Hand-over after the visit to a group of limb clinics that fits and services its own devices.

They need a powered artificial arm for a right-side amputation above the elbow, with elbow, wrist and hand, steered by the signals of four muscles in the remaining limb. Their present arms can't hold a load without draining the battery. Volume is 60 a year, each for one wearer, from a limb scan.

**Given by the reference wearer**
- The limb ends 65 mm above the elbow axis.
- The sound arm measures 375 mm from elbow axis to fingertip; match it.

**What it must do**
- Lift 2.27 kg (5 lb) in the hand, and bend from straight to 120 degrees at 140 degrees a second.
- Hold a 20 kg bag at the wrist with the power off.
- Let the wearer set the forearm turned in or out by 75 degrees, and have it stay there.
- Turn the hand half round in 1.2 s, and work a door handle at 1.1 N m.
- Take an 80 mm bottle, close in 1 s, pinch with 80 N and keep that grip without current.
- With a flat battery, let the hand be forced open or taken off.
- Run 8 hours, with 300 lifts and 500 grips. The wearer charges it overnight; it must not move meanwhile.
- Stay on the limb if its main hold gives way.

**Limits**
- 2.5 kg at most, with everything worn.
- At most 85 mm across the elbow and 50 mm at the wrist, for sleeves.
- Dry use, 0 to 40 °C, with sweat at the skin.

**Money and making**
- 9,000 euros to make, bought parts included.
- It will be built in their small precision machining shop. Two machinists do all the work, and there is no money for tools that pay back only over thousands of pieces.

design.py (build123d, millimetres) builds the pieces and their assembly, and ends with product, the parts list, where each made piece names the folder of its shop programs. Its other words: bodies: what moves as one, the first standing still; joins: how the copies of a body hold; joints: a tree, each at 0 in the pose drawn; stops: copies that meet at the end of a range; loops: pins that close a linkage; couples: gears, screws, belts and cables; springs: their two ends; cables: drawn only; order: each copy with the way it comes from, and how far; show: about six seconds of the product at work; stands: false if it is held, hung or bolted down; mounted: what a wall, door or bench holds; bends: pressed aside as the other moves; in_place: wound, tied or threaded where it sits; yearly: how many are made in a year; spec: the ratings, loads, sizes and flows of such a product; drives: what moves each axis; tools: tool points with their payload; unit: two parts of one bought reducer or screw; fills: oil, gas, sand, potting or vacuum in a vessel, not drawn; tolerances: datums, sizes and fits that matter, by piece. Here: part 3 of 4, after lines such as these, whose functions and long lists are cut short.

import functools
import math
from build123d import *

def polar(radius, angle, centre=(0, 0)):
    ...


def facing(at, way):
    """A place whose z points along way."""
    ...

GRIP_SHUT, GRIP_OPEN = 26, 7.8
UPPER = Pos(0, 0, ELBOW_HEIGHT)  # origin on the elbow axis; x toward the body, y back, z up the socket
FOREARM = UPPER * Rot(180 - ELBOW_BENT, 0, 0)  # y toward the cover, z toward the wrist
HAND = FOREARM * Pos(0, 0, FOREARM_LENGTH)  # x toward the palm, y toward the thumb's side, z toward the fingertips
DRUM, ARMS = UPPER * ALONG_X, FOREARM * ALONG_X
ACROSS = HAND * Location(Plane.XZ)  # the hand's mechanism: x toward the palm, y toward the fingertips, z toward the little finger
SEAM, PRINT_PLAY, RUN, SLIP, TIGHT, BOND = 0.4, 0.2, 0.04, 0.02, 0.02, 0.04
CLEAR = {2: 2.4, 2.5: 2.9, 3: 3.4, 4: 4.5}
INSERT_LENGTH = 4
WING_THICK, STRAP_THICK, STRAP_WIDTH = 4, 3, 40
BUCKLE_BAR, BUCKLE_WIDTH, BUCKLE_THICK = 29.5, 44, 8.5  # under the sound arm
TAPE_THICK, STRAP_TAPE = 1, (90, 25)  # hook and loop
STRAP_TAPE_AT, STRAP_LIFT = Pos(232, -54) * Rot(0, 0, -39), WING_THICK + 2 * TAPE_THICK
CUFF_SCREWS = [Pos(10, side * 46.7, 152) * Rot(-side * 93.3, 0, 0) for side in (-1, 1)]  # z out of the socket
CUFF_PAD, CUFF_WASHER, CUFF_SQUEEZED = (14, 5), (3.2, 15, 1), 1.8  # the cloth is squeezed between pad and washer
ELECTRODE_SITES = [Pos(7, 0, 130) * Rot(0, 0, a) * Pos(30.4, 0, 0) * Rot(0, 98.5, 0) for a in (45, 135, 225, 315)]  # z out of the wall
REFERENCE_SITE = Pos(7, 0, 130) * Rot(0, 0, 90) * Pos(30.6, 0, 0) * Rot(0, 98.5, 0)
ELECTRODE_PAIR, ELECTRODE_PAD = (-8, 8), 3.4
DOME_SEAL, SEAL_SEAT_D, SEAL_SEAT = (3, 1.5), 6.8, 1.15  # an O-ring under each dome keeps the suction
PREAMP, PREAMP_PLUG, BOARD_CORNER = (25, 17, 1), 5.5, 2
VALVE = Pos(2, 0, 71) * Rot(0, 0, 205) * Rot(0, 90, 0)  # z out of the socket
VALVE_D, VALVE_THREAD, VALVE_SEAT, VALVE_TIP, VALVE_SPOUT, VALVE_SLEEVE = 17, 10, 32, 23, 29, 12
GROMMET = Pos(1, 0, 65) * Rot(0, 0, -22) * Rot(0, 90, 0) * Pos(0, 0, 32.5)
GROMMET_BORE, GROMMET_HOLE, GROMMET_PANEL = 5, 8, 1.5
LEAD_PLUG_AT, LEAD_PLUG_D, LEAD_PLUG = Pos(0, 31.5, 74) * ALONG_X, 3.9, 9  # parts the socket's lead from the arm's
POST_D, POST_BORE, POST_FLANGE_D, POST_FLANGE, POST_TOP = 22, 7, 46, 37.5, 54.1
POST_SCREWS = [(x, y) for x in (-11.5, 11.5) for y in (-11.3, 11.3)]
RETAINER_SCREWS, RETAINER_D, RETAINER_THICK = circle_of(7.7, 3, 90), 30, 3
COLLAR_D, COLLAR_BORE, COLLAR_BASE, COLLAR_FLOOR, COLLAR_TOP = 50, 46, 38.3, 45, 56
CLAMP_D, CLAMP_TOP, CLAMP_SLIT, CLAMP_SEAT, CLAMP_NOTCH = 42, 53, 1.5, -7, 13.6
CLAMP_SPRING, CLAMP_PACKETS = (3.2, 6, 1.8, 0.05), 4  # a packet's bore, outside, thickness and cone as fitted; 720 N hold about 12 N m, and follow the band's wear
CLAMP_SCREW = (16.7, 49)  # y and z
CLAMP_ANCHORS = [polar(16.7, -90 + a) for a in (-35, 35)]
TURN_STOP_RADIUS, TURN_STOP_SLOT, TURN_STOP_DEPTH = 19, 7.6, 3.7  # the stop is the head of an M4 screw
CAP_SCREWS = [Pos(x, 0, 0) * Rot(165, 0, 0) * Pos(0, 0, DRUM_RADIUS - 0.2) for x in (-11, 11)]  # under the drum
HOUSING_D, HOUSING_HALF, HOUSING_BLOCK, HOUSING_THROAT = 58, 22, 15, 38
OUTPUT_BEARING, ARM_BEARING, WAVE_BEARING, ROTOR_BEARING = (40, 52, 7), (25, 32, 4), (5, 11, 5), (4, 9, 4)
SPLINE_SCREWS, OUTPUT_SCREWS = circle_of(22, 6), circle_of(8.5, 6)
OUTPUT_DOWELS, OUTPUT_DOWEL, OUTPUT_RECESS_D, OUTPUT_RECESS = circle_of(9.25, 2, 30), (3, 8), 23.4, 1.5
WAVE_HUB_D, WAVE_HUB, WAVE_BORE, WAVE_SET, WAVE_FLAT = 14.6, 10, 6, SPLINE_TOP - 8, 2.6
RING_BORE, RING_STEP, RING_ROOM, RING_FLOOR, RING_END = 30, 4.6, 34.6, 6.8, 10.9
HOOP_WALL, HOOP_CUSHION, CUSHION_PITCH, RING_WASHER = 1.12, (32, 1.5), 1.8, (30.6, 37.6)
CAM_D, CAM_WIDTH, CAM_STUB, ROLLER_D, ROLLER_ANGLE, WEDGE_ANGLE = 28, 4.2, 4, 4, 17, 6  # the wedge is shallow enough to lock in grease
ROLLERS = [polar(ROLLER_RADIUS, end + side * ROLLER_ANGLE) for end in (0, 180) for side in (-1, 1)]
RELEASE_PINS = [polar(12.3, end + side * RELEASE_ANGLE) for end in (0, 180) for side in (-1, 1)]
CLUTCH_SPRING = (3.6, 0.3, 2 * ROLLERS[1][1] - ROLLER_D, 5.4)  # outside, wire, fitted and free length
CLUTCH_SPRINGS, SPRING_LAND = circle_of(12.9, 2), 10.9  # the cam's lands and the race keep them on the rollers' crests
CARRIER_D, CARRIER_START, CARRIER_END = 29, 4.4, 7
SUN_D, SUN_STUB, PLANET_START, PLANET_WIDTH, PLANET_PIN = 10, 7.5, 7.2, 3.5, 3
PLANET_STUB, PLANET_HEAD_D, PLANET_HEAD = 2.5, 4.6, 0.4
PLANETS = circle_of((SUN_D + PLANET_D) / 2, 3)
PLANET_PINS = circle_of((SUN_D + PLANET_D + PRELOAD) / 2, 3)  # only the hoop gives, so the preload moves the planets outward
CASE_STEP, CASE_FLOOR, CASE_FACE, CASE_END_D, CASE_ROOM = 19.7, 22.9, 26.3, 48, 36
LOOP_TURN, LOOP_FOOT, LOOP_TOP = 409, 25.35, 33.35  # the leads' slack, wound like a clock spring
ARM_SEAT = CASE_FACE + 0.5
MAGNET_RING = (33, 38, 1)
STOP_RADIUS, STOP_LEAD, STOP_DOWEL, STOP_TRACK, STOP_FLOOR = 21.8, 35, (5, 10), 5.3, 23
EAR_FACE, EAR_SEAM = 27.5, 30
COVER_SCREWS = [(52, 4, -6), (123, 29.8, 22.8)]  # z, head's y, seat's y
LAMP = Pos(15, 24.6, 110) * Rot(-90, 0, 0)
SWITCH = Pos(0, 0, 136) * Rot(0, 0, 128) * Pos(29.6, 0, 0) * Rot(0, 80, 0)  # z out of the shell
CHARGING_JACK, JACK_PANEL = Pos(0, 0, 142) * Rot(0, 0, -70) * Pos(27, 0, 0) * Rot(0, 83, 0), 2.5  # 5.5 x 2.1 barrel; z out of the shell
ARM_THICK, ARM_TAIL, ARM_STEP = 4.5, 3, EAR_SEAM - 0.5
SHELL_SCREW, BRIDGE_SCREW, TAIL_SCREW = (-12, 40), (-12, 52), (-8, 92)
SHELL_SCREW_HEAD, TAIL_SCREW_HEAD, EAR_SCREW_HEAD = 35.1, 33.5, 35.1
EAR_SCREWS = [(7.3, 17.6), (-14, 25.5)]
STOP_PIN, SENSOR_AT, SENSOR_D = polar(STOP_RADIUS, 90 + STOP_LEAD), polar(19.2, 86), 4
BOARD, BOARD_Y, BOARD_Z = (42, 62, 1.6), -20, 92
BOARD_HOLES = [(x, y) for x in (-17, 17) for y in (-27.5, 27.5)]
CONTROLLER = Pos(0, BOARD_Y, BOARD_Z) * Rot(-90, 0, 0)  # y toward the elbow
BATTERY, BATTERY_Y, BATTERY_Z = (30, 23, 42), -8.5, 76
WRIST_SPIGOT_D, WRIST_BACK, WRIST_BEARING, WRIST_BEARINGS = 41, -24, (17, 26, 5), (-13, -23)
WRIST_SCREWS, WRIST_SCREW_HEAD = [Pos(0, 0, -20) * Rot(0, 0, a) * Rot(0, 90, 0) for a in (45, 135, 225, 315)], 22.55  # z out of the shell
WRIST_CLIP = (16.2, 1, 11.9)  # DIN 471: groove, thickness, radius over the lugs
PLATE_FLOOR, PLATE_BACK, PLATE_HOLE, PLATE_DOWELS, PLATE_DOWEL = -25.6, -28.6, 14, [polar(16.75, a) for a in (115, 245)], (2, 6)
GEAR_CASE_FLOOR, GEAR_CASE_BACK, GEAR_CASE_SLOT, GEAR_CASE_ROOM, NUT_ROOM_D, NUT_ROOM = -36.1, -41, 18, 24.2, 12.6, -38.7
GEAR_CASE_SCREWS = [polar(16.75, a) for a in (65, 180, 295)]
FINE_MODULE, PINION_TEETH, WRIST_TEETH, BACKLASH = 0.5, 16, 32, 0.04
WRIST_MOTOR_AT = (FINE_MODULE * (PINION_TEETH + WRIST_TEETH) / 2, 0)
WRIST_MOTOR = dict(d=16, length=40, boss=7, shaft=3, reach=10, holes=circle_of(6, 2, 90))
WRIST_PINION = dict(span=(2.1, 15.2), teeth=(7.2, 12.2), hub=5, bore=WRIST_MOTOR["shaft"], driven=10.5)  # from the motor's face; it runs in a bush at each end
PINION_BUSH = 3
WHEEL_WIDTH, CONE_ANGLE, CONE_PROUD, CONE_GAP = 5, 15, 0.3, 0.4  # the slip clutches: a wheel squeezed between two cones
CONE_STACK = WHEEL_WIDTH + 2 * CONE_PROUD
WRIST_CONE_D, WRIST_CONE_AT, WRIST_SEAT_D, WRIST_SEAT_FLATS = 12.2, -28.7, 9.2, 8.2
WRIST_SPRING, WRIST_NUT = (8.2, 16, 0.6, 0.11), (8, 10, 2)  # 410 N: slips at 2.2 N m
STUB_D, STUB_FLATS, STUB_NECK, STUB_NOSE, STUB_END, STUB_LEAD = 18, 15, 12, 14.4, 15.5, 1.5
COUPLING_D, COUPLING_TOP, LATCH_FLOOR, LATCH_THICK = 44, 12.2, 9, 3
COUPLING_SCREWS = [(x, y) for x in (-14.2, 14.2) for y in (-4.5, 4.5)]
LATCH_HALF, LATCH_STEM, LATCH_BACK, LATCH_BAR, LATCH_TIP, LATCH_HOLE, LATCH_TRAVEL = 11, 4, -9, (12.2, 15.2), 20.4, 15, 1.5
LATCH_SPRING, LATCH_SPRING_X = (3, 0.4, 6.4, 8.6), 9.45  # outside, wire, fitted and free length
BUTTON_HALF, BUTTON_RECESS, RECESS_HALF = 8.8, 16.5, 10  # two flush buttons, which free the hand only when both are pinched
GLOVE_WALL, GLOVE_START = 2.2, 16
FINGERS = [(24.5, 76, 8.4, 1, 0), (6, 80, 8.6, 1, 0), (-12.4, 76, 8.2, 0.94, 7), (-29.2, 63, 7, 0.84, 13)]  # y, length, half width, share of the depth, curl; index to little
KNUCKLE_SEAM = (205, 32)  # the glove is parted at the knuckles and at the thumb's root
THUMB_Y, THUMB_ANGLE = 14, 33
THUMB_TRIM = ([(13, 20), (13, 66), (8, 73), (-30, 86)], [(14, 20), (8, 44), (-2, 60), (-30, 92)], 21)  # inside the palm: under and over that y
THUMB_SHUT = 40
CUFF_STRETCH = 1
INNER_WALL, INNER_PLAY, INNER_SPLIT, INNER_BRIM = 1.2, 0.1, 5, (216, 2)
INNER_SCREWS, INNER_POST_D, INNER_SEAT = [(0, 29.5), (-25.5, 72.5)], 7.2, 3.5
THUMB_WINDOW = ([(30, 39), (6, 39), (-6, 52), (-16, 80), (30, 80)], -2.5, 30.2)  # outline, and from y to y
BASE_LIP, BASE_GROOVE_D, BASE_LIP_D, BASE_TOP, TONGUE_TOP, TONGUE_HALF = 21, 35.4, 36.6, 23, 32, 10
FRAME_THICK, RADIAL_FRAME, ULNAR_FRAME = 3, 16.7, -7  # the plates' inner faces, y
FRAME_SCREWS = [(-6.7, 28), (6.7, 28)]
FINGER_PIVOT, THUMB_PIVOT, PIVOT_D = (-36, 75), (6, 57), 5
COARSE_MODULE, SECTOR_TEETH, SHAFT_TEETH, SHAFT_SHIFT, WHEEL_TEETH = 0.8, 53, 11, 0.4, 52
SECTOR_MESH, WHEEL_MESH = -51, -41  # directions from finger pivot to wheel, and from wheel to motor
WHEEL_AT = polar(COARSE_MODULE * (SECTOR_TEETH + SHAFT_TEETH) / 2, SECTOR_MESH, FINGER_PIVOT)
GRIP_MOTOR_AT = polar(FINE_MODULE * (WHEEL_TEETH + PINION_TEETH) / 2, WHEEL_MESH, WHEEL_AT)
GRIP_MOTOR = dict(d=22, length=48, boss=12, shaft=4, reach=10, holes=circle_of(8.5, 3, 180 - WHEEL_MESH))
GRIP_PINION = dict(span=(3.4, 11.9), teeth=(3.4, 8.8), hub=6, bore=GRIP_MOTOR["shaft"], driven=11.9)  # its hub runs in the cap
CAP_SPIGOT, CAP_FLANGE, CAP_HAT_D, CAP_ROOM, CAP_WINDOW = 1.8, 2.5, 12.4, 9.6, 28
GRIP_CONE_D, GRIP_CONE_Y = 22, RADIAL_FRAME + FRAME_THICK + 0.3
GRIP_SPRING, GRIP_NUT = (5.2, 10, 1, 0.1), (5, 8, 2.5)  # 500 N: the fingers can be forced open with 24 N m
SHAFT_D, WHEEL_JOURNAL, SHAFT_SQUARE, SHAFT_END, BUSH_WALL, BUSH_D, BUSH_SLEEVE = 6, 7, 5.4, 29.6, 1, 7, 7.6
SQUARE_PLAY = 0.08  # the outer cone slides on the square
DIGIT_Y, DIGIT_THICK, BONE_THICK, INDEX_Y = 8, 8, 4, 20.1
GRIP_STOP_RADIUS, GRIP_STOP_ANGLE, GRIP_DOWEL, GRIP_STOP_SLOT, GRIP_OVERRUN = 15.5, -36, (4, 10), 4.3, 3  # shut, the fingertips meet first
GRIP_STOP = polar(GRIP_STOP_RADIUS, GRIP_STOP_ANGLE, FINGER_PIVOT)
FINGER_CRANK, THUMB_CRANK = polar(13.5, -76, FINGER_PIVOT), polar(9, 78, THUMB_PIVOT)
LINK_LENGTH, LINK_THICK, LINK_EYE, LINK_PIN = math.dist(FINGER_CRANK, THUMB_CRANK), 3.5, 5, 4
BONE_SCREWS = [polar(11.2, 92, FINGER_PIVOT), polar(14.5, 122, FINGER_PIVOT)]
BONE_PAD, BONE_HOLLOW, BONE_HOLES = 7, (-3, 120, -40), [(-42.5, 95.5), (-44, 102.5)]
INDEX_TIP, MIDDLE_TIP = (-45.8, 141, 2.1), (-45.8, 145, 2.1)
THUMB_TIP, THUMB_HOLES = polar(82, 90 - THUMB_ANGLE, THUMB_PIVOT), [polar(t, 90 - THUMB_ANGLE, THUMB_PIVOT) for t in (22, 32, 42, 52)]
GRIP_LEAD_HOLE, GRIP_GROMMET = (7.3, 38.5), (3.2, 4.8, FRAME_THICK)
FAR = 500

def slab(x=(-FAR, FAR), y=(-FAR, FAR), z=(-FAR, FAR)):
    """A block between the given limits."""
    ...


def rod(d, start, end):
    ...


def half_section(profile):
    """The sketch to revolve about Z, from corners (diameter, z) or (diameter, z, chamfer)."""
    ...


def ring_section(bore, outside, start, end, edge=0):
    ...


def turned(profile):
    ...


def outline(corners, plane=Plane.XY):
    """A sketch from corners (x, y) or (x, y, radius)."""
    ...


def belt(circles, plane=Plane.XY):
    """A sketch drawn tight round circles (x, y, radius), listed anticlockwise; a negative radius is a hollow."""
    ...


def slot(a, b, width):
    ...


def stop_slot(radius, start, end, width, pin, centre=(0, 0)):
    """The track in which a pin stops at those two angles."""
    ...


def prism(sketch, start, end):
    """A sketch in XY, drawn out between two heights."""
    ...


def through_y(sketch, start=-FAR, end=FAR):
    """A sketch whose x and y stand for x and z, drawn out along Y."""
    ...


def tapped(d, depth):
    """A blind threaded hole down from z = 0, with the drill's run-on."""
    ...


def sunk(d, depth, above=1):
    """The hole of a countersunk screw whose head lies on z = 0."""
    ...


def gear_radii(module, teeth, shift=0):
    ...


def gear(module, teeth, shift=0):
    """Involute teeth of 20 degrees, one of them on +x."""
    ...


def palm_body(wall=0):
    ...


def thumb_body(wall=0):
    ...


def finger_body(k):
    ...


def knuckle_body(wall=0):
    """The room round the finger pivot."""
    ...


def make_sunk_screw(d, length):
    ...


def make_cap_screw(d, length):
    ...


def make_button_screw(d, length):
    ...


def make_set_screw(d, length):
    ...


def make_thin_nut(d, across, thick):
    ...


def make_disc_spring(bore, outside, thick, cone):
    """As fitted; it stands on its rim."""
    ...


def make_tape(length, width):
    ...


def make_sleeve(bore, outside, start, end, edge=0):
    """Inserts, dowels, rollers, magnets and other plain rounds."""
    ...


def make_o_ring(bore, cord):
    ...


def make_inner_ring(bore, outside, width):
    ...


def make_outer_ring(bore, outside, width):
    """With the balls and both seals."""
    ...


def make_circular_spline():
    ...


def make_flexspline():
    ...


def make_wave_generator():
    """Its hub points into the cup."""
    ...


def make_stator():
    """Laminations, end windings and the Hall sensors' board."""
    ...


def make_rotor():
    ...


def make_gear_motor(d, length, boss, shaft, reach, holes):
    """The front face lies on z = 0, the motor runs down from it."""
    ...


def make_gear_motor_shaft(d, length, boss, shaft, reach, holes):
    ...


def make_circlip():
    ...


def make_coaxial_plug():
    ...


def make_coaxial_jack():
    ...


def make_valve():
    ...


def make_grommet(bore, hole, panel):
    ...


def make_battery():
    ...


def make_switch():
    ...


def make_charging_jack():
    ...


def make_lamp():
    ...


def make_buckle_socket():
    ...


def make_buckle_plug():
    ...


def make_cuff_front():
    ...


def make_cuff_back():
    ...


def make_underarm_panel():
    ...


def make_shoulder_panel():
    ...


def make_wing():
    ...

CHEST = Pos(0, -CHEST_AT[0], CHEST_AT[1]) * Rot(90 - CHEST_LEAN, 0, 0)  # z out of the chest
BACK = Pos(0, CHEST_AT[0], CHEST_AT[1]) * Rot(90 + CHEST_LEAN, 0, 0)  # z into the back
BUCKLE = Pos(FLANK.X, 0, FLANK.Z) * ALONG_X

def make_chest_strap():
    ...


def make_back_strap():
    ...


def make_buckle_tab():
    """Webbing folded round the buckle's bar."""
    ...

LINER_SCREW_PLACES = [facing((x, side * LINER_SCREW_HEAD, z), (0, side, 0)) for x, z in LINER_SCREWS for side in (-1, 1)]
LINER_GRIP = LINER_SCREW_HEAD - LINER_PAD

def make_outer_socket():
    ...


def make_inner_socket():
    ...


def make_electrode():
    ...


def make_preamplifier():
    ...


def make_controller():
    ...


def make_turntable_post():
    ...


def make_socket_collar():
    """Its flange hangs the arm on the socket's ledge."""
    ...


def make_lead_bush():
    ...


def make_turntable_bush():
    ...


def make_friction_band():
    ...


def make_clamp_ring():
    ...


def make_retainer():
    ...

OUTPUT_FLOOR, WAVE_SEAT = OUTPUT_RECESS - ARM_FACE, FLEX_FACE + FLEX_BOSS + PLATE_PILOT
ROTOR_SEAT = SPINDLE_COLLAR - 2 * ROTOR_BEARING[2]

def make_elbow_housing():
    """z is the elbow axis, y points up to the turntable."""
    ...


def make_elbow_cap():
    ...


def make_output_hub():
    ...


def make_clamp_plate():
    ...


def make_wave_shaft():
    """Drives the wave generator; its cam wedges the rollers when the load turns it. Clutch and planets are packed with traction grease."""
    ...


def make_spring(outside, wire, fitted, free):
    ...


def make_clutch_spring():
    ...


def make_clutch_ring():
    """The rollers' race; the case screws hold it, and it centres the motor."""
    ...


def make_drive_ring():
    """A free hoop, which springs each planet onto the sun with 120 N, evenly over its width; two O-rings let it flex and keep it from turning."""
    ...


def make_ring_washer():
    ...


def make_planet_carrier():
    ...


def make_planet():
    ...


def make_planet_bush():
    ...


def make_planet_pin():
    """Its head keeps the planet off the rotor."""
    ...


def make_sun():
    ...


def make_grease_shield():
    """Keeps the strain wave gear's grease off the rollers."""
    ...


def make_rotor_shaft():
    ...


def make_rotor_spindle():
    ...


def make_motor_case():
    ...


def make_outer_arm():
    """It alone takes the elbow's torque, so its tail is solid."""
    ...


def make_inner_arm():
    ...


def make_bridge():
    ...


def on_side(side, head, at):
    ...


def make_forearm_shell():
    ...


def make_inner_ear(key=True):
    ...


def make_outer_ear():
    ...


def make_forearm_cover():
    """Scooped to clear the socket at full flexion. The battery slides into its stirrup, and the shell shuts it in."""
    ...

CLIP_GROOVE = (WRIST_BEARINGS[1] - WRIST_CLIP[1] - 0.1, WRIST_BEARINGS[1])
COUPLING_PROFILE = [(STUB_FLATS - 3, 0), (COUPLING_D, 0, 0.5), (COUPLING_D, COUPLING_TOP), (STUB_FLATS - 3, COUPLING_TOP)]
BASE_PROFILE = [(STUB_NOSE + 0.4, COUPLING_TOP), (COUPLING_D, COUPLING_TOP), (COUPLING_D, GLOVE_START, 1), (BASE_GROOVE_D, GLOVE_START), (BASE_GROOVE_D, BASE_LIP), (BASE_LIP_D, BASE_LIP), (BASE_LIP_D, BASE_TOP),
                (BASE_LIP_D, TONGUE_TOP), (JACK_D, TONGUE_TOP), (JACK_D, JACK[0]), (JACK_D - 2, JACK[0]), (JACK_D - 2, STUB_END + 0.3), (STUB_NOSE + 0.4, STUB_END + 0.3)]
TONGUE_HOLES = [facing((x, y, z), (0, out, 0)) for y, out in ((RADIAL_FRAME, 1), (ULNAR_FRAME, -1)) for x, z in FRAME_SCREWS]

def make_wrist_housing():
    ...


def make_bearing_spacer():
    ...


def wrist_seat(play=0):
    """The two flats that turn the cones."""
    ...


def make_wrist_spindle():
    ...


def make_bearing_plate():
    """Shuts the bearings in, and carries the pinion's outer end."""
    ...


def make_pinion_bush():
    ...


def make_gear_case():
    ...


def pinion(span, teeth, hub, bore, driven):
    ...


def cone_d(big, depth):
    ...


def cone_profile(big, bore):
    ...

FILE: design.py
def wheel_bore(big):
    mouth = cone_d(big, CONE_PROUD)
    return [(mouth, 0), (cone_d(big, CONE_STACK / 2), WHEEL_WIDTH / 2), (mouth, WHEEL_WIDTH)]


def clutch_cone(big, seat):
    with BuildPart() as cone:
        revolve(half_section(cone_profile(big, 0)), Axis.Z)
        extrude(seat, CONE_STACK, both=True, mode=Mode.SUBTRACT)
    return cone.part


def clutch_wheel(teeth, big):
    with BuildPart() as wheel:
        extrude(gear(FINE_MODULE, teeth), WHEEL_WIDTH)
        revolve(half_section([(0, 0), *wheel_bore(big), (0, WHEEL_WIDTH)]), Axis.Z, mode=Mode.SUBTRACT)
    return wheel.part


def make_wrist_wheel():
    return clutch_wheel(WRIST_TEETH, WRIST_CONE_D)


def make_wrist_cone():
    return clutch_cone(WRIST_CONE_D, wrist_seat())


def make_wrist_pinion():
    return pinion(**WRIST_PINION)


def latch_plan():
    """Stem, crossbar, arm and hook; the second latch lies in the same plane, turned half round."""
    (low, high), eye = LATCH_BAR, LATCH_HOLE / 2
    with BuildSketch() as plan:
        add(outline([(-LATCH_STEM, LATCH_TIP), (-LATCH_STEM, low), (eye, low, 1.6), (eye, LATCH_TRAVEL), (-LATCH_STEM, LATCH_TRAVEL), (-LATCH_STEM, LATCH_BACK), (LATCH_HALF, LATCH_BACK),
                     (LATCH_HALF, high, 1.5), (LATCH_STEM, high, 1.6), (LATCH_STEM, LATCH_TIP)]))
        with Locations((0, LATCH_TRAVEL)):
            Circle(eye, mode=Mode.SUBTRACT)
    return plan.sketch.face()


def stub_socket():
    return outline([(x * STUB_D / 2, y * STUB_FLATS / 2, 3.1) for x, y in ((-1, -1), (1, -1), (1, 1), (-1, 1))])


def latch_guide():
    """The pocket for both latches and their springs."""
    half, stem, end, tongue = LATCH_HALF + 0.1, LATCH_STEM + 0.1, LATCH_SPRING[2] - LATCH_BACK, LATCH_TRAVEL - LATCH_BACK + 0.1
    inner, out = 2 * LATCH_SPRING_X - half, BUTTON_RECESS + 2
    corners = [(half, end, 1.1), (stem, end, 1.1), (stem, out), (-stem, out), (-stem, tongue), (-inner, tongue), (-inner, end, 1.1), (-half, end, 1.1)]
    return outline([*corners, *((-p[0], -p[1], *p[2:]) for p in corners)])


def button_recesses():
    recess = outline([(-RECESS_HALF, BUTTON_RECESS, 2.1), (RECESS_HALF, BUTTON_RECESS, 2.1), (RECESS_HALF, COUPLING_D / 2 + 3), (-RECESS_HALF, COUPLING_D / 2 + 3)])
    return [recess, Rot(0, 0, 180) * recess]


def make_coupling_collar():
    """Takes the spindle's flats; the latches slide in its top."""
    with BuildPart() as collar:
        revolve(half_section(COUPLING_PROFILE), Axis.Z)
        extrude(stub_socket(), FAR, mode=Mode.SUBTRACT)
        chamfer(collar.faces().sort_by(Axis.Z)[0].inner_wires()[0].edges(), STUB_LEAD)
        add(prism(latch_guide(), LATCH_FLOOR, FAR), mode=Mode.SUBTRACT)
        add([prism(recess, 0, FAR) for recess in button_recesses()], mode=Mode.SUBTRACT)
        with Locations(*[facing((x, y, 0), (0, 0, -1)) for x, y in COUPLING_SCREWS]):
            add(sunk(2.5, 14), mode=Mode.SUBTRACT)
    return collar.part

def make_latch():
    with BuildPart() as latch:
        extrude(latch_plan(), LATCH_THICK)
    return latch.part


def make_latch_spring():
    return make_spring(*LATCH_SPRING)


def make_release_button():
    with BuildPart() as button:
        revolve(ring_section(0, COUPLING_D - PRINT_PLAY, 0.5, GLOVE_START - 0.4, 0.5), Axis.Z)
        back = BUTTON_RECESS + LATCH_TRAVEL
        extrude(outline([(-BUTTON_HALF, back, 1.2), (BUTTON_HALF, back, 1.2), (BUTTON_HALF, FAR), (-BUTTON_HALF, FAR)]), GLOVE_START, mode=Mode.INTERSECT)
        add(slab((-LATCH_STEM - 0.1, LATCH_STEM + 0.1), (0, LATCH_TIP), (LATCH_FLOOR - 0.1, LATCH_FLOOR + LATCH_THICK + 0.1)), mode=Mode.SUBTRACT)
    return button.part


def make_hand_base():
    with BuildPart() as base:
        revolve(half_section(BASE_PROFILE), Axis.Z)
        add(slab(z=(BASE_TOP, FAR)).cut(slab((-TONGUE_HALF, TONGUE_HALF), (ULNAR_FRAME, RADIAL_FRAME))), mode=Mode.SUBTRACT)
        add([prism(recess, 0, GLOVE_START + 0.3) for recess in button_recesses()], mode=Mode.SUBTRACT)
        with Locations(*[facing((x, y, COUPLING_TOP), (0, 0, -1)) for x, y in COUPLING_SCREWS]):
            add(tapped(2.5, 5), mode=Mode.SUBTRACT)
        with Locations(*TONGUE_HOLES):
            add(tapped(3, 8.5), mode=Mode.SUBTRACT)
    return base.part


# ---------------------------------------------------------------- hand
FRAME_OUTLINE = [(*FINGER_PIVOT, 6.5), (*FRAME_SCREWS[0], 5), (*FRAME_SCREWS[1], 5), (*THUMB_PIVOT, 6)]
SHAFT_TEETH_Y = (DIGIT_Y, RADIAL_FRAME - 0.6)
SQUARE_END = GRIP_CONE_Y + CONE_STACK - 0.4
SHAFT_PROFILE = [(0, -SHAFT_END), (GRIP_NUT[0], -SHAFT_END, 0.4), (GRIP_NUT[0], -SQUARE_END), (WHEEL_JOURNAL - RUN, -SQUARE_END), (WHEEL_JOURNAL - RUN, -SHAFT_TEETH_Y[1]),
                 *((2 * gear_radii(COARSE_MODULE, SHAFT_TEETH, SHAFT_SHIFT)[1], -y) for y in SHAFT_TEETH_Y[::-1]),
                 (7, -DIGIT_Y), (7, -ULNAR_FRAME - 0.6), (SHAFT_D - RUN, -ULNAR_FRAME - 0.6), (SHAFT_D - RUN, FRAME_THICK - ULNAR_FRAME, 0.3), (0, FRAME_THICK - ULNAR_FRAME)]
CAP_ROOF = GRIP_PINION["teeth"][1] + 0.4  # from the motor's face
PINION_CAP_PROFILE = [(CAP_ROOM, FRAME_THICK - CAP_SPIGOT), (GRIP_MOTOR["boss"] - SLIP, FRAME_THICK - CAP_SPIGOT, 0.3), (GRIP_MOTOR["boss"] - SLIP, FRAME_THICK), (GRIP_MOTOR["d"], FRAME_THICK),
                      (GRIP_MOTOR["d"], FRAME_THICK + CAP_FLANGE, 0.3), (CAP_HAT_D, FRAME_THICK + CAP_FLANGE), (CAP_HAT_D, GRIP_PINION["span"][1], 0.5), (GRIP_PINION["hub"], GRIP_PINION["span"][1]),
                      (GRIP_PINION["hub"], CAP_ROOF), (CAP_ROOM, CAP_ROOF)]
CAP_WINDOW_AT = polar(math.dist(WHEEL_AT, GRIP_MOTOR_AT), 180 - WHEEL_MESH)
PIVOT_BUSH_PROFILE = [(PIVOT_D + RUN, 0.1 - RADIAL_FRAME), (BUSH_D + TIGHT, 0.1 - RADIAL_FRAME, 0.3), (BUSH_D + TIGHT, -DIGIT_Y), (BUSH_SLEEVE, -DIGIT_Y), (BUSH_SLEEVE, -ULNAR_FRAME - 0.1), (PIVOT_D + RUN, -ULNAR_FRAME - 0.1)]
LINK_PIN_PROFILE = [(0, 0.5 - DIGIT_Y - DIGIT_THICK), (LINK_PIN + 1.5 * TIGHT, 0.5 - DIGIT_Y - DIGIT_THICK, 0.3), (LINK_PIN + 1.5 * TIGHT, -DIGIT_Y), (LINK_EYE - RUN, -DIGIT_Y), (LINK_EYE - RUN, LINK_THICK + 0.2 - DIGIT_Y),
                    (6.5, LINK_THICK + 0.2 - DIGIT_Y), (6.5, LINK_THICK + 1 - DIGIT_Y, 0.3), (0, LINK_THICK + 1 - DIGIT_Y)]
SECTOR = Pos(*FINGER_PIVOT) * Rot(0, 0, SECTOR_MESH)


def on_sector(point):
    return tuple((SECTOR.inverse() * Pos(*point[:2])).position)[:2]


def frame_plate(face, out, pin_hole, journal):
    """The plate lies from z = face toward out."""
    with BuildPart() as plate:
        add(prism(belt(FRAME_OUTLINE), face, face + out * FRAME_THICK))
        for d, places in ((pin_hole, [FINGER_PIVOT, THUMB_PIVOT]), (journal + 2 * BUSH_WALL, [WHEEL_AT]), (2, INNER_SCREWS)):
            with Locations(*places):
                Cylinder(d / 2, FAR, mode=Mode.SUBTRACT)
        with Locations(*[facing((x, y, face + out * FRAME_THICK), (0, 0, out)) for x, y in FRAME_SCREWS]):
            add(sunk(3, 4), mode=Mode.SUBTRACT)
    return plate.part


GRIP_MOTOR_SCREWS = [(GRIP_MOTOR_AT[0] + x, GRIP_MOTOR_AT[1] - y) for x, y in GRIP_MOTOR["holes"]]  # the first lies under the wheel, the others hold the cap too


def grip_stop_slot():
    return stop_slot(GRIP_STOP_RADIUS, GRIP_STOP_ANGLE - GRIP_SHUT - GRIP_OVERRUN, GRIP_STOP_ANGLE + GRIP_OPEN, GRIP_STOP_SLOT, GRIP_DOWEL[0], FINGER_PIVOT)


def make_radial_frame():
    with BuildPart() as plate:
        add(frame_plate(-RADIAL_FRAME, -1, PIVOT_D - TIGHT, WHEEL_JOURNAL))
        add(prism(grip_stop_slot(), -FAR, 0), mode=Mode.SUBTRACT)
        for d, places in ((GRIP_MOTOR["boss"], [GRIP_MOTOR_AT]), (CLEAR[2], GRIP_MOTOR_SCREWS[1:])):
            with Locations(*places):
                Cylinder(d / 2, FAR, mode=Mode.SUBTRACT)
        with Locations(facing((*GRIP_MOTOR_SCREWS[0], -RADIAL_FRAME - FRAME_THICK), (0, 0, -1))):
            add(sunk(2, 4), mode=Mode.SUBTRACT)
    return plate.part


def make_ulnar_frame():
    with BuildPart() as plate:
        add(frame_plate(-ULNAR_FRAME, 1, PIVOT_D + SLIP, SHAFT_D))
        for d, place in ((GRIP_MOTOR["d"] + 0.4, GRIP_MOTOR_AT), (GRIP_GROMMET[1], GRIP_LEAD_HOLE)):
            with Locations(place):
                Cylinder(d / 2, FAR, mode=Mode.SUBTRACT)
    return plate.part


def bush_profile(journal):
    seat = journal + 2 * BUSH_WALL
    return [(journal, -0.5), (seat + 2, -0.5), (seat + 2, 0), (seat + 2 * TIGHT, 0), (seat + 2 * TIGHT, FRAME_THICK, 0.3), (journal, FRAME_THICK)]


def make_shaft_bush():
    return turned(bush_profile(SHAFT_D))


def make_wheel_bush():
    return turned(bush_profile(WHEEL_JOURNAL))


def make_pivot_bush():
    return turned(PIVOT_BUSH_PROFILE)


def make_link_pin():
    return turned(LINK_PIN_PROFILE)


def make_grip_pinion():
    return pinion(**GRIP_PINION)


def make_pinion_cap():
    """The pinion's outer bearing, open toward the wheel."""
    with BuildPart() as cap:
        revolve(half_section(PINION_CAP_PROFILE), Axis.Z)
        add(rod(CAP_WINDOW, (*CAP_WINDOW_AT, 0), (*CAP_WINDOW_AT, CAP_ROOF)), mode=Mode.SUBTRACT)
        with Locations(*GRIP_MOTOR["holes"][1:]):
            Cylinder(CLEAR[2] / 2, FAR, mode=Mode.SUBTRACT)
    return cap.part


def drive_square(play=0):
    half = (SHAFT_SQUARE - play) / 2
    return outline([(x * half, y * half, 0.8) for x, y in ((-1, -1), (1, -1), (1, 1), (-1, 1))])


def make_grip_wheel():
    return clutch_wheel(WHEEL_TEETH, GRIP_CONE_D)


def make_grip_cone():
    return clutch_cone(GRIP_CONE_D, drive_square())


def make_pinion_shaft():
    with BuildPart() as shaft:
        revolve(half_section(SHAFT_PROFILE), Axis.Z)
        add(slab(z=[-y for y in SHAFT_TEETH_Y]).cut(prism(gear(COARSE_MODULE, SHAFT_TEETH, SHAFT_SHIFT), -FAR, FAR)), mode=Mode.SUBTRACT)
        add(slab(z=(-SQUARE_END, -GRIP_CONE_Y)).cut(prism(drive_square(SQUARE_PLAY), -FAR, 0)), mode=Mode.SUBTRACT)
    return shaft.part


def sector_blank():
    """Crank, the fan that takes the teeth, and the lug for the finger bones; x points at the pinion."""
    tip, step = gear_radii(COARSE_MODULE, SECTOR_TEETH, -SHAFT_SHIFT)[1], 360 / SECTOR_TEETH
    fan = [(*polar(tip + 4, teeth * step), 0.5) for teeth in (-2.3, 1.5, 4.9)]
    with BuildSketch() as blank:
        add(belt([(*on_sector(FINGER_CRANK), 4.5), *fan, (*polar(12.6, 80), -6), *((*on_sector(p), 3.6) for p in BONE_SCREWS)]))
        Circle(tip, mode=Mode.INTERSECT)
    return blank.sketch.face()


def make_finger_sector():
    with BuildPart() as sector:
        add(prism(sector_blank(), -DIGIT_Y - DIGIT_THICK, -DIGIT_Y))
        add(prism(gear(COARSE_MODULE, SECTOR_TEETH, -SHAFT_SHIFT), -FAR, FAR), mode=Mode.INTERSECT)
        for d, places in ((BUSH_D, [FINGER_PIVOT]), (LINK_PIN, [FINGER_CRANK]), (GRIP_DOWEL[0] - TIGHT, [GRIP_STOP]), (3.1, BONE_SCREWS)):
            with Locations(*map(on_sector, places)):
                Cylinder(d / 2, FAR, mode=Mode.SUBTRACT)
    return sector.part


def bone_plan(tip):
    return belt([(*BONE_SCREWS[0], 4.2), BONE_HOLLOW, tip, (*BONE_SCREWS[1], 4.4)])


def thumb_plan():
    return belt([(*THUMB_PIVOT, 6.4), (*THUMB_TIP, 2.6), (*THUMB_CRANK, 4.3)])


def make_index_bone():
    with BuildPart() as bone:
        add(prism(bone_plan(INDEX_TIP), -INDEX_Y - BONE_THICK, -INDEX_Y))
        add(prism(slot(*BONE_SCREWS, BONE_PAD), -INDEX_Y, -DIGIT_Y - DIGIT_THICK))  # stands it off, past the frame
        with Locations(*[facing((x, y, -INDEX_Y - BONE_THICK), (0, 0, -1)) for x, y in BONE_SCREWS]):
            add(sunk(3, 9), mode=Mode.SUBTRACT)
        with Locations(*BONE_HOLES):
            Cylinder(1.75, FAR, mode=Mode.SUBTRACT)
    return bone.part


def make_middle_bone():
    with BuildPart() as bone:
        add(prism(bone_plan(MIDDLE_TIP), -DIGIT_Y, BONE_THICK - DIGIT_Y))
        for d, places in ((3, BONE_SCREWS), (3.5, BONE_HOLES)):
            with Locations(*places):
                Cylinder(d / 2, FAR, mode=Mode.SUBTRACT)
    return bone.part


def make_thumb_bone():
    with BuildPart() as bone:
        add(prism(thumb_plan(), -DIGIT_Y - DIGIT_THICK, -DIGIT_Y))
        for d, places in ((BUSH_D, [THUMB_PIVOT]), (LINK_PIN, [THUMB_CRANK]), (5, THUMB_HOLES)):
            with Locations(*places):
                Cylinder(d / 2, FAR, mode=Mode.SUBTRACT)
    return bone.part


def link_plan():
    return belt([(0, 0, 4), (LINK_LENGTH / 2, -62.2, -60), (LINK_LENGTH, 0, 4), (LINK_LENGTH / 2, 62.2, -60)])


def make_link():
    with BuildPart() as link:
        extrude(link_plan(), LINK_THICK)
        with Locations((0, 0), (LINK_LENGTH, 0)):
            Cylinder(LINK_EYE / 2, FAR, mode=Mode.SUBTRACT)
    return link.part


def past_knuckles(shift=0, seam=KNUCKLE_SEAM):
    """All that lies beyond the glove's seam at the knuckles."""
    x, z = FINGER_PIVOT[0], FINGER_PIVOT[1] + shift
    back, palm = (polar(120, angle, (x, z)) for angle in seam)
    return through_y(outline([back, (x, z), palm, (palm[0], FAR), (back[0], FAR)]))


INNER_SEATS = [[facing((x, y + side * (FRAME_THICK + INNER_SEAT), z), (0, side, 0)) for x, z in INNER_SCREWS] for y, side in ((RADIAL_FRAME, 1), (ULNAR_FRAME, -1))]


def inner_hand(side):
    """Half of the shell that backs the glove's palm; side is 1 for the thumb's."""
    skin, seats, (window, *span) = GLOVE_WALL + INNER_PLAY, INNER_SEATS[side < 0], THUMB_WINDOW
    with BuildPart() as shell:
        add(palm_body(skin))
        add(palm_body(skin + INNER_WALL), mode=Mode.SUBTRACT)
        add(through_y(belt([(x, z, r + PRINT_PLAY) for x, z, r in FRAME_OUTLINE]), RADIAL_FRAME, RADIAL_FRAME + FRAME_THICK + PRINT_PLAY), mode=Mode.SUBTRACT)
        add([(seat * rod(INNER_POST_D, (0, 0, -INNER_SEAT), (0, 0, 40))) & palm_body(skin + INNER_WALL / 2) for seat in seats])
        add(slab(y=(INNER_SPLIT + side * INNER_PLAY, side * FAR), z=(BASE_TOP + 2, FAR)), mode=Mode.INTERSECT)
        for room in (past_knuckles(0, INNER_BRIM), past_knuckles(-GLOVE_WALL - PRINT_PLAY), through_y(outline(window), *span)):
            add(room, mode=Mode.SUBTRACT)
        with Locations(*seats):
            add(sunk(2, 4, 40), mode=Mode.SUBTRACT)
    return shell.part


def make_radial_shell():
    return inner_hand(1)


def make_ulnar_shell():
    return inner_hand(-1)


def make_glove_palm():
    with BuildPart() as palm:
        add(palm_body())
        add(past_knuckles(), mode=Mode.SUBTRACT)
        add(palm_body(GLOVE_WALL).cut(past_knuckles(-GLOVE_WALL), slab(z=(0, BASE_LIP))), mode=Mode.SUBTRACT)
        add(rod(BASE_GROOVE_D - CUFF_STRETCH, (0, 0, 0), (0, 0, BASE_LIP)), mode=Mode.SUBTRACT)  # the cuff is stretched into the base's groove
        add(knuckle_body(SEAM) & through_y(outline([FINGER_PIVOT, polar(40, 160, FINGER_PIVOT), polar(40, KNUCKLE_SEAM[0] + 4, FINGER_PIVOT)]), -22, 22))  # shows when the fingers close
        add(knuckle_body(2), mode=Mode.SUBTRACT)
        add(thumb_body(-SEAM), mode=Mode.SUBTRACT)
    return palm.part


@functools.cache
def glove_fingers_outside():
    return palm_body().fuse(*(finger_body(k) for k in range(len(FINGERS)))) & past_knuckles(SEAM)


def glove_fingers_rooms():
    carrier = belt([(*BONE_SCREWS[0], 4.7), (*BONE_SCREWS[1], 4.7), (BONE_SCREWS[1][0], FINGER_PIVOT[1] - 15, 4.7), (*FINGER_PIVOT, 7)])
    waist = (knuckle_body() & slab(z=(FINGER_PIVOT[1], FAR))).faces().sort_by(Axis.Z)[0]
    return [knuckle_body() & slab(z=(FINGER_PIVOT[1], FAR)), Solid.extrude(waist, (0, 0, -20)), through_y(carrier, DIGIT_Y - BONE_THICK - 0.6, INDEX_Y + BONE_THICK + 0.3),
            *(through_y(bone_plan(tip), y, y + BONE_THICK) for tip, y in ((INDEX_TIP, INDEX_Y), (MIDDLE_TIP, DIGIT_Y - BONE_THICK)))]


def make_glove_fingers():
    """Ring and little finger are soft right through, and go along with the other two."""
    with BuildPart() as fingers:
        add(glove_fingers_outside())
        for room in glove_fingers_rooms():
            add(room, mode=Mode.SUBTRACT)
    return fingers.part


def glove_thumb_rooms():
    under, over, y = THUMB_TRIM
    trims = [through_y(outline([*line, (-60, line[-1][1]), (-60, line[0][1])]), *span) for line, span in ((under, (-40, y)), (over, (y, 60)))]
    wheel = tuple((Pos(*THUMB_PIVOT) * Rot(0, 0, -THUMB_SHUT) * Pos(WHEEL_AT[0] - THUMB_PIVOT[0], WHEEL_AT[1] - THUMB_PIVOT[1])).position)[:2]  # where the shut thumb meets the grip wheel
    notch = slot(wheel, polar(-40, 90 - THUMB_ANGLE, wheel), 2 * gear_radii(FINE_MODULE, WHEEL_TEETH)[1] + 1)
    return [thumb_body(GLOVE_WALL), *trims, through_y(notch, GRIP_CONE_Y - 0.5, GRIP_CONE_Y + CONE_STACK + 0.5), through_y(thumb_plan(), DIGIT_Y, DIGIT_Y + DIGIT_THICK)]


def make_glove_thumb():
    with BuildPart() as thumb:
        add(thumb_body())
        for room in glove_thumb_rooms():
            add(room, mode=Mode.SUBTRACT)
    return thumb.part


# ---------------------------------------------------------------- places
def point(frame, *place):
    return [round(v, 3) for v in (frame * Pos(*place)).position]


def way(frame, *direction):
    return [round(v, 6) for v in ((frame * Pos(*direction)).position - frame.position).normalized()]


def copies(name, first, last=None):
    return [f"{name}-{k}" for k in (range(first, last + 1) if last else range(1, first + 1))]


def meshed(direction, phase, teeth):
    """The turn of a pinion that lies in that direction from its wheel."""
    return Rot(0, 0, direction + 180 + (180 + (direction - phase) * teeth) / PINION_TEETH)


def in_series(count, bore, outside, thick, cone):
    """The places of disc springs that are stacked up from z = 0, rim to rim and bore to bore."""
    return [Pos(0, 0, (k + k % 2) * (thick + cone)) * Rot(180 * (k % 2), 0, 0) for k in range(count)]


FLIP, SIDES = Rot(180, 0, 0), (-1, 1)
STRAP_TAPES = [UPPER * CHEST * STRAP_TAPE_AT * Pos(0, 0, WING_THICK), UPPER * BACK * STRAP_TAPE_AT * Pos(0, 0, -WING_THICK) * FLIP]
CLAMP_SPRING_PLACE = UPPER * facing((CLAMP_SEAT, *CLAMP_SCREW), (-1, 0, 0))
CLAMP_SPRINGS = [place * Pos(0, 0, half * CLAMP_SPRING[2] / 2) for k, place in enumerate(in_series(CLAMP_PACKETS, *CLAMP_SPRING)) for half in ((0, 1), (1, 0))[k % 2]]  # two nested sets to a packet, from the seat outward
DOME_PLACES = [*(site * Pos(x, 0, 0) for site in ELECTRODE_SITES for x in ELECTRODE_PAIR), REFERENCE_SITE]
PREAMP_PLACES = [UPPER * site * Pos(0, 0, ELECTRODE_PAD) for site in ELECTRODE_SITES]
WRIST_MOTOR_PLACE = HAND * Pos(*WRIST_MOTOR_AT, GEAR_CASE_BACK)
WRIST_PINION_PLACE = WRIST_MOTOR_PLACE * meshed(0, 0, WRIST_TEETH)
WHEEL_PLACE = ACROSS * Pos(*WHEEL_AT) * Rot(0, 0, SECTOR_MESH)
GRIP_MOTOR_PLACE = ACROSS * Pos(*GRIP_MOTOR_AT, -RADIAL_FRAME) * FLIP
WRIST_CLUTCH, GRIP_CLUTCH = HAND * Pos(0, 0, WRIST_CONE_AT) * FLIP, WHEEL_PLACE * Pos(0, 0, -GRIP_CONE_Y) * FLIP  # z from the shoulder toward the nut
CONES = [Pos(0, 0, 0), Pos(0, 0, CONE_STACK) * FLIP]
GRIP_PINION_PLACE = ACROSS * Pos(*GRIP_MOTOR_AT, -RADIAL_FRAME) * meshed(WHEEL_MESH, SECTOR_MESH, WHEEL_TEETH) * FLIP
LINK_ANGLE = math.degrees(math.atan2(THUMB_CRANK[1] - FINGER_CRANK[1], THUMB_CRANK[0] - FINGER_CRANK[0]))
LATCHES = [HAND * Rot(0, 0, turn) for turn in (0, 180)]
LATCH_SPRINGS = [place * facing((LATCH_SPRING_X, LATCH_BACK, LATCH_FLOOR + LATCH_SPRING[0] / 2 + 0.1), (0, -1, 0)) for place in LATCHES]
FRAME_FACES = [(-RADIAL_FRAME, -1), (-ULNAR_FRAME, 1)]

if __name__ == "__main__":
    wing, tab, cap, planet, electrode, preamplifier = make_wing(), make_buckle_tab(), make_elbow_cap(), make_planet(), make_electrode(), make_preamplifier()
    planet_bush, pivot_bush, link_pin, clutch_spring = make_planet_bush(), make_pivot_bush(), make_link_pin(), make_clutch_spring()
    m2x6, m3x6, m3x10, m3x12, m3x16 = (make_sunk_screw(d, length) for d, length in ((2, 6), (3, 6), (3, 10), (3, 12), (3, 16)))
    m3x20, m4x12, m25x10, m25x16 = (make_sunk_screw(d, length) for d, length in ((3, 20), (4, 12), (2.5, 10), (2.5, 16)))
    case_screw, board_screw, gear_case_screw, set_screw, nut = make_cap_screw(3, 30), make_cap_screw(2, 5), make_cap_screw(2.5, 25), make_set_screw(3, 4), make_thin_nut(3, 5.5, 1.5)
    m2_insert, m25_insert, m3_insert = (make_sleeve(d, d + 1, -INSERT_LENGTH, 0) for d in (2, 2.5, 3))
    output_dowel, pin_25x6, pin_5x30, roller = (make_sleeve(0, d, 0, length, d / 10) for d, length in (OUTPUT_DOWEL, (PLANET_STUB, 6), (PIVOT_D, 30), (ROLLER_D, ROLLER_D)))
    rotor_inner, rotor_outer, wrist_inner, wrist_outer = (ring(*size) for size in (ROTOR_BEARING, WRIST_BEARING) for ring in (make_inner_ring, make_outer_ring))
    assembly = Compound(children=[
        UPPER * make_cuff_front(),  # Cuff front-1
        UPPER * make_cuff_back(),  # Cuff back-1
        UPPER * make_underarm_panel(),  # Underarm panel-1
        UPPER * make_shoulder_panel(),  # Shoulder panel-1
        UPPER * CHEST * wing,  # Wing-1
        UPPER * BACK * Pos(0, 0, -WING_THICK) * wing,  # Wing-2
        *[place * make_tape(*STRAP_TAPE) for place in STRAP_TAPES],  # Strap loop
        *[place * Pos(0, 0, TAPE_THICK) * make_tape(*STRAP_TAPE) for place in STRAP_TAPES],  # Strap hook
        *[UPPER * place * m3_insert for place in CUFF_SCREWS],  # Cuff insert
        *[UPPER * place * Pos(0, 0, CUFF_SQUEEZED) * make_sleeve(*CUFF_WASHER[:2], 0, CUFF_WASHER[2]) for place in CUFF_SCREWS],  # Cuff washer
        *[UPPER * place * Pos(0, 0, CUFF_SQUEEZED + CUFF_WASHER[2]) * make_button_screw(3, 6) for place in CUFF_SCREWS],  # Cuff screw
        UPPER * CHEST * Pos(0, 0, STRAP_LIFT) * make_chest_strap(),  # Chest strap-1
        UPPER * BACK * Pos(0, 0, -STRAP_LIFT) * make_back_strap(),  # Back strap-1
        *[UPPER * BUCKLE * Rot(0, 0, turn) * Pos(BUCKLE_BAR, 0, 0) * tab for turn in (180, 0)],  # Buckle tab
        UPPER * BUCKLE * make_buckle_socket(),  # Buckle socket-1
        UPPER * BUCKLE * make_buckle_plug(),  # Buckle plug-1
        UPPER * make_outer_socket(),  # Outer socket-1
        UPPER * make_inner_socket(),  # Inner socket-1
        *[UPPER * place * Pos(0, 0, -LINER_GRIP) * m3_insert for place in LINER_SCREW_PLACES],  # Socket insert
        *[UPPER * place * m3x6 for place in LINER_SCREW_PLACES],  # Socket screw
        *[UPPER * place * electrode for place in DOME_PLACES],  # Electrode
        *[UPPER * place * Pos(0, 0, SEAL_SEAT / 2) * make_o_ring(*DOME_SEAL) for place in DOME_PLACES],  # Electrode seal
        *[place * preamplifier for place in PREAMP_PLACES],  # Preamplifier
        *[UPPER * place * Pos(0, 0, ELECTRODE_PAD + (place != REFERENCE_SITE) * PREAMP[2]) * nut for place in DOME_PLACES],  # Electrode nut
        UPPER * VALVE * make_valve(),  # Suction valve-1
        UPPER * VALVE * make_sleeve(VALVE_THREAD, VALVE_SLEEVE, VALVE_TIP - 1, VALVE_SPOUT),  # Valve seat-1
        UPPER * GROMMET * make_grommet(GROMMET_BORE, GROMMET_HOLE, GROMMET_PANEL),  # Grommet-1
        UPPER * LEAD_PLUG_AT * make_sleeve(0, LEAD_PLUG_D, -LEAD_PLUG, 0, 0.3),  # Lead plug-1
        UPPER * LEAD_PLUG_AT * make_sleeve(0, LEAD_PLUG_D, 0, LEAD_PLUG, 0.3),  # Lead jack-1
        UPPER * make_socket_collar(),  # Socket collar-1
        UPPER * make_turntable_bush(),  # Turntable bush-1
        UPPER * make_friction_band(),  # Friction band-1
        UPPER * make_clamp_ring(),  # Clamp ring-1
        *[UPPER * Pos(x, y, COLLAR_BASE) * FLIP * m3x12 for x, y in CLAMP_ANCHORS],  # Anchor screw
        *[CLAMP_SPRING_PLACE * place * make_disc_spring(*CLAMP_SPRING[:2], CLAMP_SPRING[2] / 2, CLAMP_SPRING[3]) for place in CLAMP_SPRINGS],  # Friction spring
        CLAMP_SPRING_PLACE * Pos(0, 0, CLAMP_PACKETS * sum(CLAMP_SPRING[2:])) * make_button_screw(3, 20),  # Friction screw-1
        UPPER * make_turntable_post(),  # Turntable post-1
        UPPER * Pos(0, TURN_STOP_RADIUS, POST_FLANGE) * make_cap_screw(4, 5),  # Turntable stop-1
        *[UPPER * Pos(x, y, POST_FLANGE) * m4x12 for x, y in POST_SCREWS],  # Post screw
        UPPER * make_retainer(),  # Retainer-1
        *[UPPER * Pos(x, y, POST_TOP + RETAINER_THICK) * m3x10 for x, y in RETAINER_SCREWS],  # Retainer screw
        UPPER * make_lead_bush(),  # Lead bush-1
        DRUM * make_elbow_housing(),  # Elbow housing-1
        *[UPPER * Rot(0, 0, turn) * cap for turn in (0, 180)],  # Elbow cap
        *[UPPER * Rot(0, 0, turn) * place * m2x6 for turn in (0, 180) for place in CAP_SCREWS],  # Cap screw
        DRUM * Pos(0, 0, -HOUSING_HALF) * make_outer_ring(*OUTPUT_BEARING),  # Output bearing outer-1
        DRUM * Pos(0, 0, -HOUSING_HALF) * make_inner_ring(*OUTPUT_BEARING),  # Output bearing inner-1
        DRUM * make_circular_spline(),  # Circular spline-1
        ARMS * make_flexspline(),  # Flexspline-1
        DRUM * make_wave_generator(),  # Wave generator-1
        ARMS * make_output_hub(),  # Output hub-1
        ARMS * make_clamp_plate(),  # Clamp plate-1
        *[ARMS * Pos(x, y, OUTPUT_FLOOR) * FLIP * make_cap_screw(3, 16) for x, y in OUTPUT_SCREWS],  # Output screw
        *[ARMS * Pos(x, y, OUTPUT_FLOOR) * output_dowel for x, y in OUTPUT_DOWELS],  # Output dowel
        DRUM * Pos(0, 0, WAVE_SEAT) * make_outer_ring(*WAVE_BEARING),  # Wave bearing outer-1
        DRUM * Pos(0, 0, WAVE_SEAT) * make_inner_ring(*WAVE_BEARING),  # Wave bearing inner-1
        DRUM * make_wave_shaft(),  # Wave shaft-1
        *[DRUM * Rot(0, 0, turn) * facing((WAVE_FLAT + 4, 0, WAVE_SET), (1, 0, 0)) * set_screw for turn in (0, 90)],  # Set screw
        *[DRUM * Pos(x, y, 0) * roller for x, y in ROLLERS],  # Clutch roller

        *[DRUM * facing((x, -CLUTCH_SPRING[2] / 2, ROLLER_D / 2), (0, 1, 0)) * clutch_spring for x, _ in CLUTCH_SPRINGS],  # Clutch spring
        DRUM * make_planet_carrier(),  # Planet carrier-1
        *[DRUM * Pos(x, y, CARRIER_END - 6) * pin_25x6 for x, y in RELEASE_PINS],  # Release pin
        *[DRUM * Pos(x, y) * make_planet_pin() for x, y in PLANET_PINS],  # Planet pin
        *[DRUM * Pos(x, y, PLANET_START) * planet for x, y in PLANETS],  # Planet
        *[DRUM * Pos(x, y, PLANET_START) * planet_bush for x, y in PLANETS],  # Planet bush
        DRUM * make_clutch_ring(),  # Clutch ring-1
        DRUM * make_drive_ring(),  # Drive ring-1
        *[DRUM * Pos(0, 0, (RING_FLOOR + RING_END + side * CUSHION_PITCH) / 2) * make_o_ring(HOOP_CUSHION[0] - 0.1, HOOP_CUSHION[1]) for side in SIDES],  # Ring cushion
        DRUM * make_ring_washer(),  # Ring washer-1
        DRUM * make_motor_case(),  # Motor case-1
        *[DRUM * Pos(x, y, CASE_STEP) * case_screw for x, y in SPLINE_SCREWS],  # Case screw
        DRUM * make_stator(),  # Elbow stator-1
        DRUM * make_rotor(),  # Elbow rotor-1
        DRUM * make_rotor_shaft(),  # Rotor shaft-1
        DRUM * make_sun(),  # Sun-1
        DRUM * make_grease_shield(),  # Grease shield-1
        DRUM * make_rotor_spindle(),  # Rotor spindle-1
        *[DRUM * Pos(0, 0, ROTOR_SEAT + k * ROTOR_BEARING[2]) * rotor_outer for k in range(2)],  # Rotor bearing outer
        *[DRUM * Pos(0, 0, ROTOR_SEAT + k * ROTOR_BEARING[2]) * rotor_inner for k in range(2)],  # Rotor bearing inner
        DRUM * make_sleeve(*MAGNET_RING[:2], CASE_FACE, CASE_FACE + MAGNET_RING[2]),  # Magnet ring-1
        DRUM * Pos(0, 0, ARM_SEAT) * make_outer_ring(*ARM_BEARING),  # Arm bearing outer-1
        DRUM * Pos(0, 0, ARM_SEAT) * make_inner_ring(*ARM_BEARING),  # Arm bearing inner-1
        ARMS * make_outer_arm(),  # Outer arm-1
        ARMS * make_inner_arm(),  # Inner arm-1
        ARMS * Pos(*STOP_PIN, STOP_FLOOR + 0.4) * make_sleeve(0, STOP_DOWEL[0], 0, STOP_DOWEL[1], 0.5),  # Stop pin-1
        ARMS * Pos(*SENSOR_AT) * make_sleeve(0, SENSOR_D - BOND, EAR_FACE + 0.3, LOOP_TOP, 0.2),  # Angle sensor-1
        FOREARM * make_bridge(),  # Bridge-1
        *[FOREARM * on_side(side, EAR_FACE + ARM_TAIL, BRIDGE_SCREW) * m3x10 for side in SIDES],  # Bridge screw
        FOREARM * make_forearm_shell(),  # Forearm shell-1
        *[FOREARM * on_side(side, SHELL_SCREW_HEAD, SHELL_SCREW) * m3x16 for side in SIDES],  # Shell screw
        *[FOREARM * on_side(side, TAIL_SCREW_HEAD, TAIL_SCREW) * m3x6 for side in SIDES],  # Tail screw
        FOREARM * make_outer_ear(),  # Outer ear-1
        FOREARM * make_inner_ear(),  # Inner ear-1
        *[FOREARM * on_side(side, EAR_SCREW_HEAD, at) * m2x6 for side in SIDES for at in EAR_SCREWS],  # Ear screw
        *[FOREARM * CONTROLLER * Pos(x, y, 0) * m2_insert for x, y in BOARD_HOLES],  # Board insert
        FOREARM * CONTROLLER * make_controller(),  # Controller-1
        *[FOREARM * CONTROLLER * Pos(x, y, BOARD[2]) * board_screw for x, y in BOARD_HOLES],  # Board screw
        FOREARM * SWITCH * make_switch(),  # Power switch-1
        FOREARM * CHARGING_JACK * make_charging_jack(),  # Charging jack-1
        FOREARM * CHARGING_JACK * Pos(0, 0, -JACK_PANEL) * FLIP * make_thin_nut(8, 13, 4),  # Jack nut-1
        FOREARM * make_forearm_cover(),  # Forearm cover-1
        FOREARM * Pos(0, BATTERY_Y, BATTERY_Z) * make_battery(),  # Battery-1
        FOREARM * LAMP * make_lamp(),  # Status lamp-1
        FOREARM * facing((0, COVER_SCREWS[1][2], COVER_SCREWS[1][0]), (0, 1, 0)) * m25_insert,  # Cover insert-1
        FOREARM * facing((0, COVER_SCREWS[0][1], COVER_SCREWS[0][0]), (0, 1, 0)) * m25x16,  # Upper cover screw-1
        FOREARM * facing((0, COVER_SCREWS[1][1], COVER_SCREWS[1][0]), (0, 1, 0)) * m25x10,  # Lower cover screw-1
        HAND * make_wrist_housing(),  # Wrist housing-1
        *[HAND * place * Pos(0, 0, WRIST_SCREW_HEAD) * m3x6 for place in WRIST_SCREWS],  # Wrist screw
        *[HAND * Pos(0, 0, z) * wrist_outer for z in WRIST_BEARINGS],  # Wrist bearing outer
        *[HAND * Pos(0, 0, z) * wrist_inner for z in WRIST_BEARINGS],  # Wrist bearing inner
        HAND * make_bearing_spacer(),  # Bearing spacer-1
        HAND * make_wrist_spindle(),  # Wrist spindle-1
        HAND * Pos(0, 0, CLIP_GROOVE[1] - WRIST_CLIP[1]) * make_circlip(),  # Circlip-1
        HAND * make_bearing_plate(),  # Bearing plate-1
        *[HAND * Pos(x, y, PLATE_BACK - PLATE_DOWEL[1] / 2) * make_sleeve(0, PLATE_DOWEL[0], 0, PLATE_DOWEL[1], 0.2) for x, y in PLATE_DOWELS],  # Plate dowel
        *[HAND * Pos(*WRIST_MOTOR_AT, z) * Rot(turn, 0, 0) * make_pinion_bush() for z, turn in ((PLATE_FLOOR, 180), (GEAR_CASE_FLOOR - PINION_BUSH, 0))],  # Pinion bush
        *[WRIST_CLUTCH * place * make_wrist_cone() for place in CONES],  # Wrist cone
        WRIST_CLUTCH * Pos(0, 0, CONE_PROUD) * make_wrist_wheel(),  # Wrist wheel-1
        *[WRIST_CLUTCH * Pos(0, 0, CONE_STACK - sum(WRIST_SPRING[2:])) * place * make_disc_spring(*WRIST_SPRING) for place in in_series(3, *WRIST_SPRING)[1:]],  # Wrist spring
        WRIST_CLUTCH * Pos(0, 0, CONE_STACK + 2 * sum(WRIST_SPRING[2:])) * make_thin_nut(*WRIST_NUT),  # Wrist nut-1
        HAND * make_gear_case(),  # Gear case-1
        *[HAND * Pos(x, y, GEAR_CASE_BACK) * FLIP * gear_case_screw for x, y in GEAR_CASE_SCREWS],  # Gear case screw
        WRIST_MOTOR_PLACE * make_gear_motor(**WRIST_MOTOR),  # Wrist motor-1
        WRIST_PINION_PLACE * make_gear_motor_shaft(**WRIST_MOTOR),  # Wrist motor shaft-1
        *[WRIST_MOTOR_PLACE * Pos(x, y, GEAR_CASE_FLOOR - GEAR_CASE_BACK) * make_sunk_screw(2, 8) for x, y in WRIST_MOTOR["holes"]],  # Wrist motor screw
        WRIST_PINION_PLACE * make_wrist_pinion(),  # Wrist pinion-1
        HAND * make_coaxial_plug(),  # Coaxial plug-1
        HAND * make_coaxial_jack(),  # Coaxial jack-1
        HAND * make_coupling_collar(),  # Coupling collar-1
        *[place * Pos(0, 0, LATCH_FLOOR + 0.05) * make_latch() for place in LATCHES],  # Latch
        *[place * make_latch_spring() for place in LATCH_SPRINGS],  # Latch spring
        *[place * make_release_button() for place in LATCHES],  # Release button
        HAND * make_hand_base(),  # Hand base-1
        *[HAND * Pos(x, y, 0) * FLIP * m25x16 for x, y in COUPLING_SCREWS],  # Coupling screw
        ACROSS * make_radial_frame(),  # Radial frame-1
        ACROSS * make_ulnar_frame(),  # Ulnar frame-1
        ACROSS * Pos(*GRIP_LEAD_HOLE, -ULNAR_FRAME) * make_grommet(*GRIP_GROMMET),  # Frame grommet-1
        *[ACROSS * facing((x, y, face + out * FRAME_THICK), (0, 0, out)) * m3x10 for face, out in FRAME_FACES for x, y in FRAME_SCREWS],  # Frame screw
        ACROSS * Pos(*WHEEL_AT, -RADIAL_FRAME) * FLIP * make_wheel_bush(),  # Wheel bush-1
        ACROSS * Pos(*WHEEL_AT, -ULNAR_FRAME) * make_shaft_bush(),  # Shaft bush-1
        *[ACROSS * Pos(x, y, -RADIAL_FRAME - FRAME_THICK) * pin_5x30 for x, y in (FINGER_PIVOT, THUMB_PIVOT)],  # Pivot pin
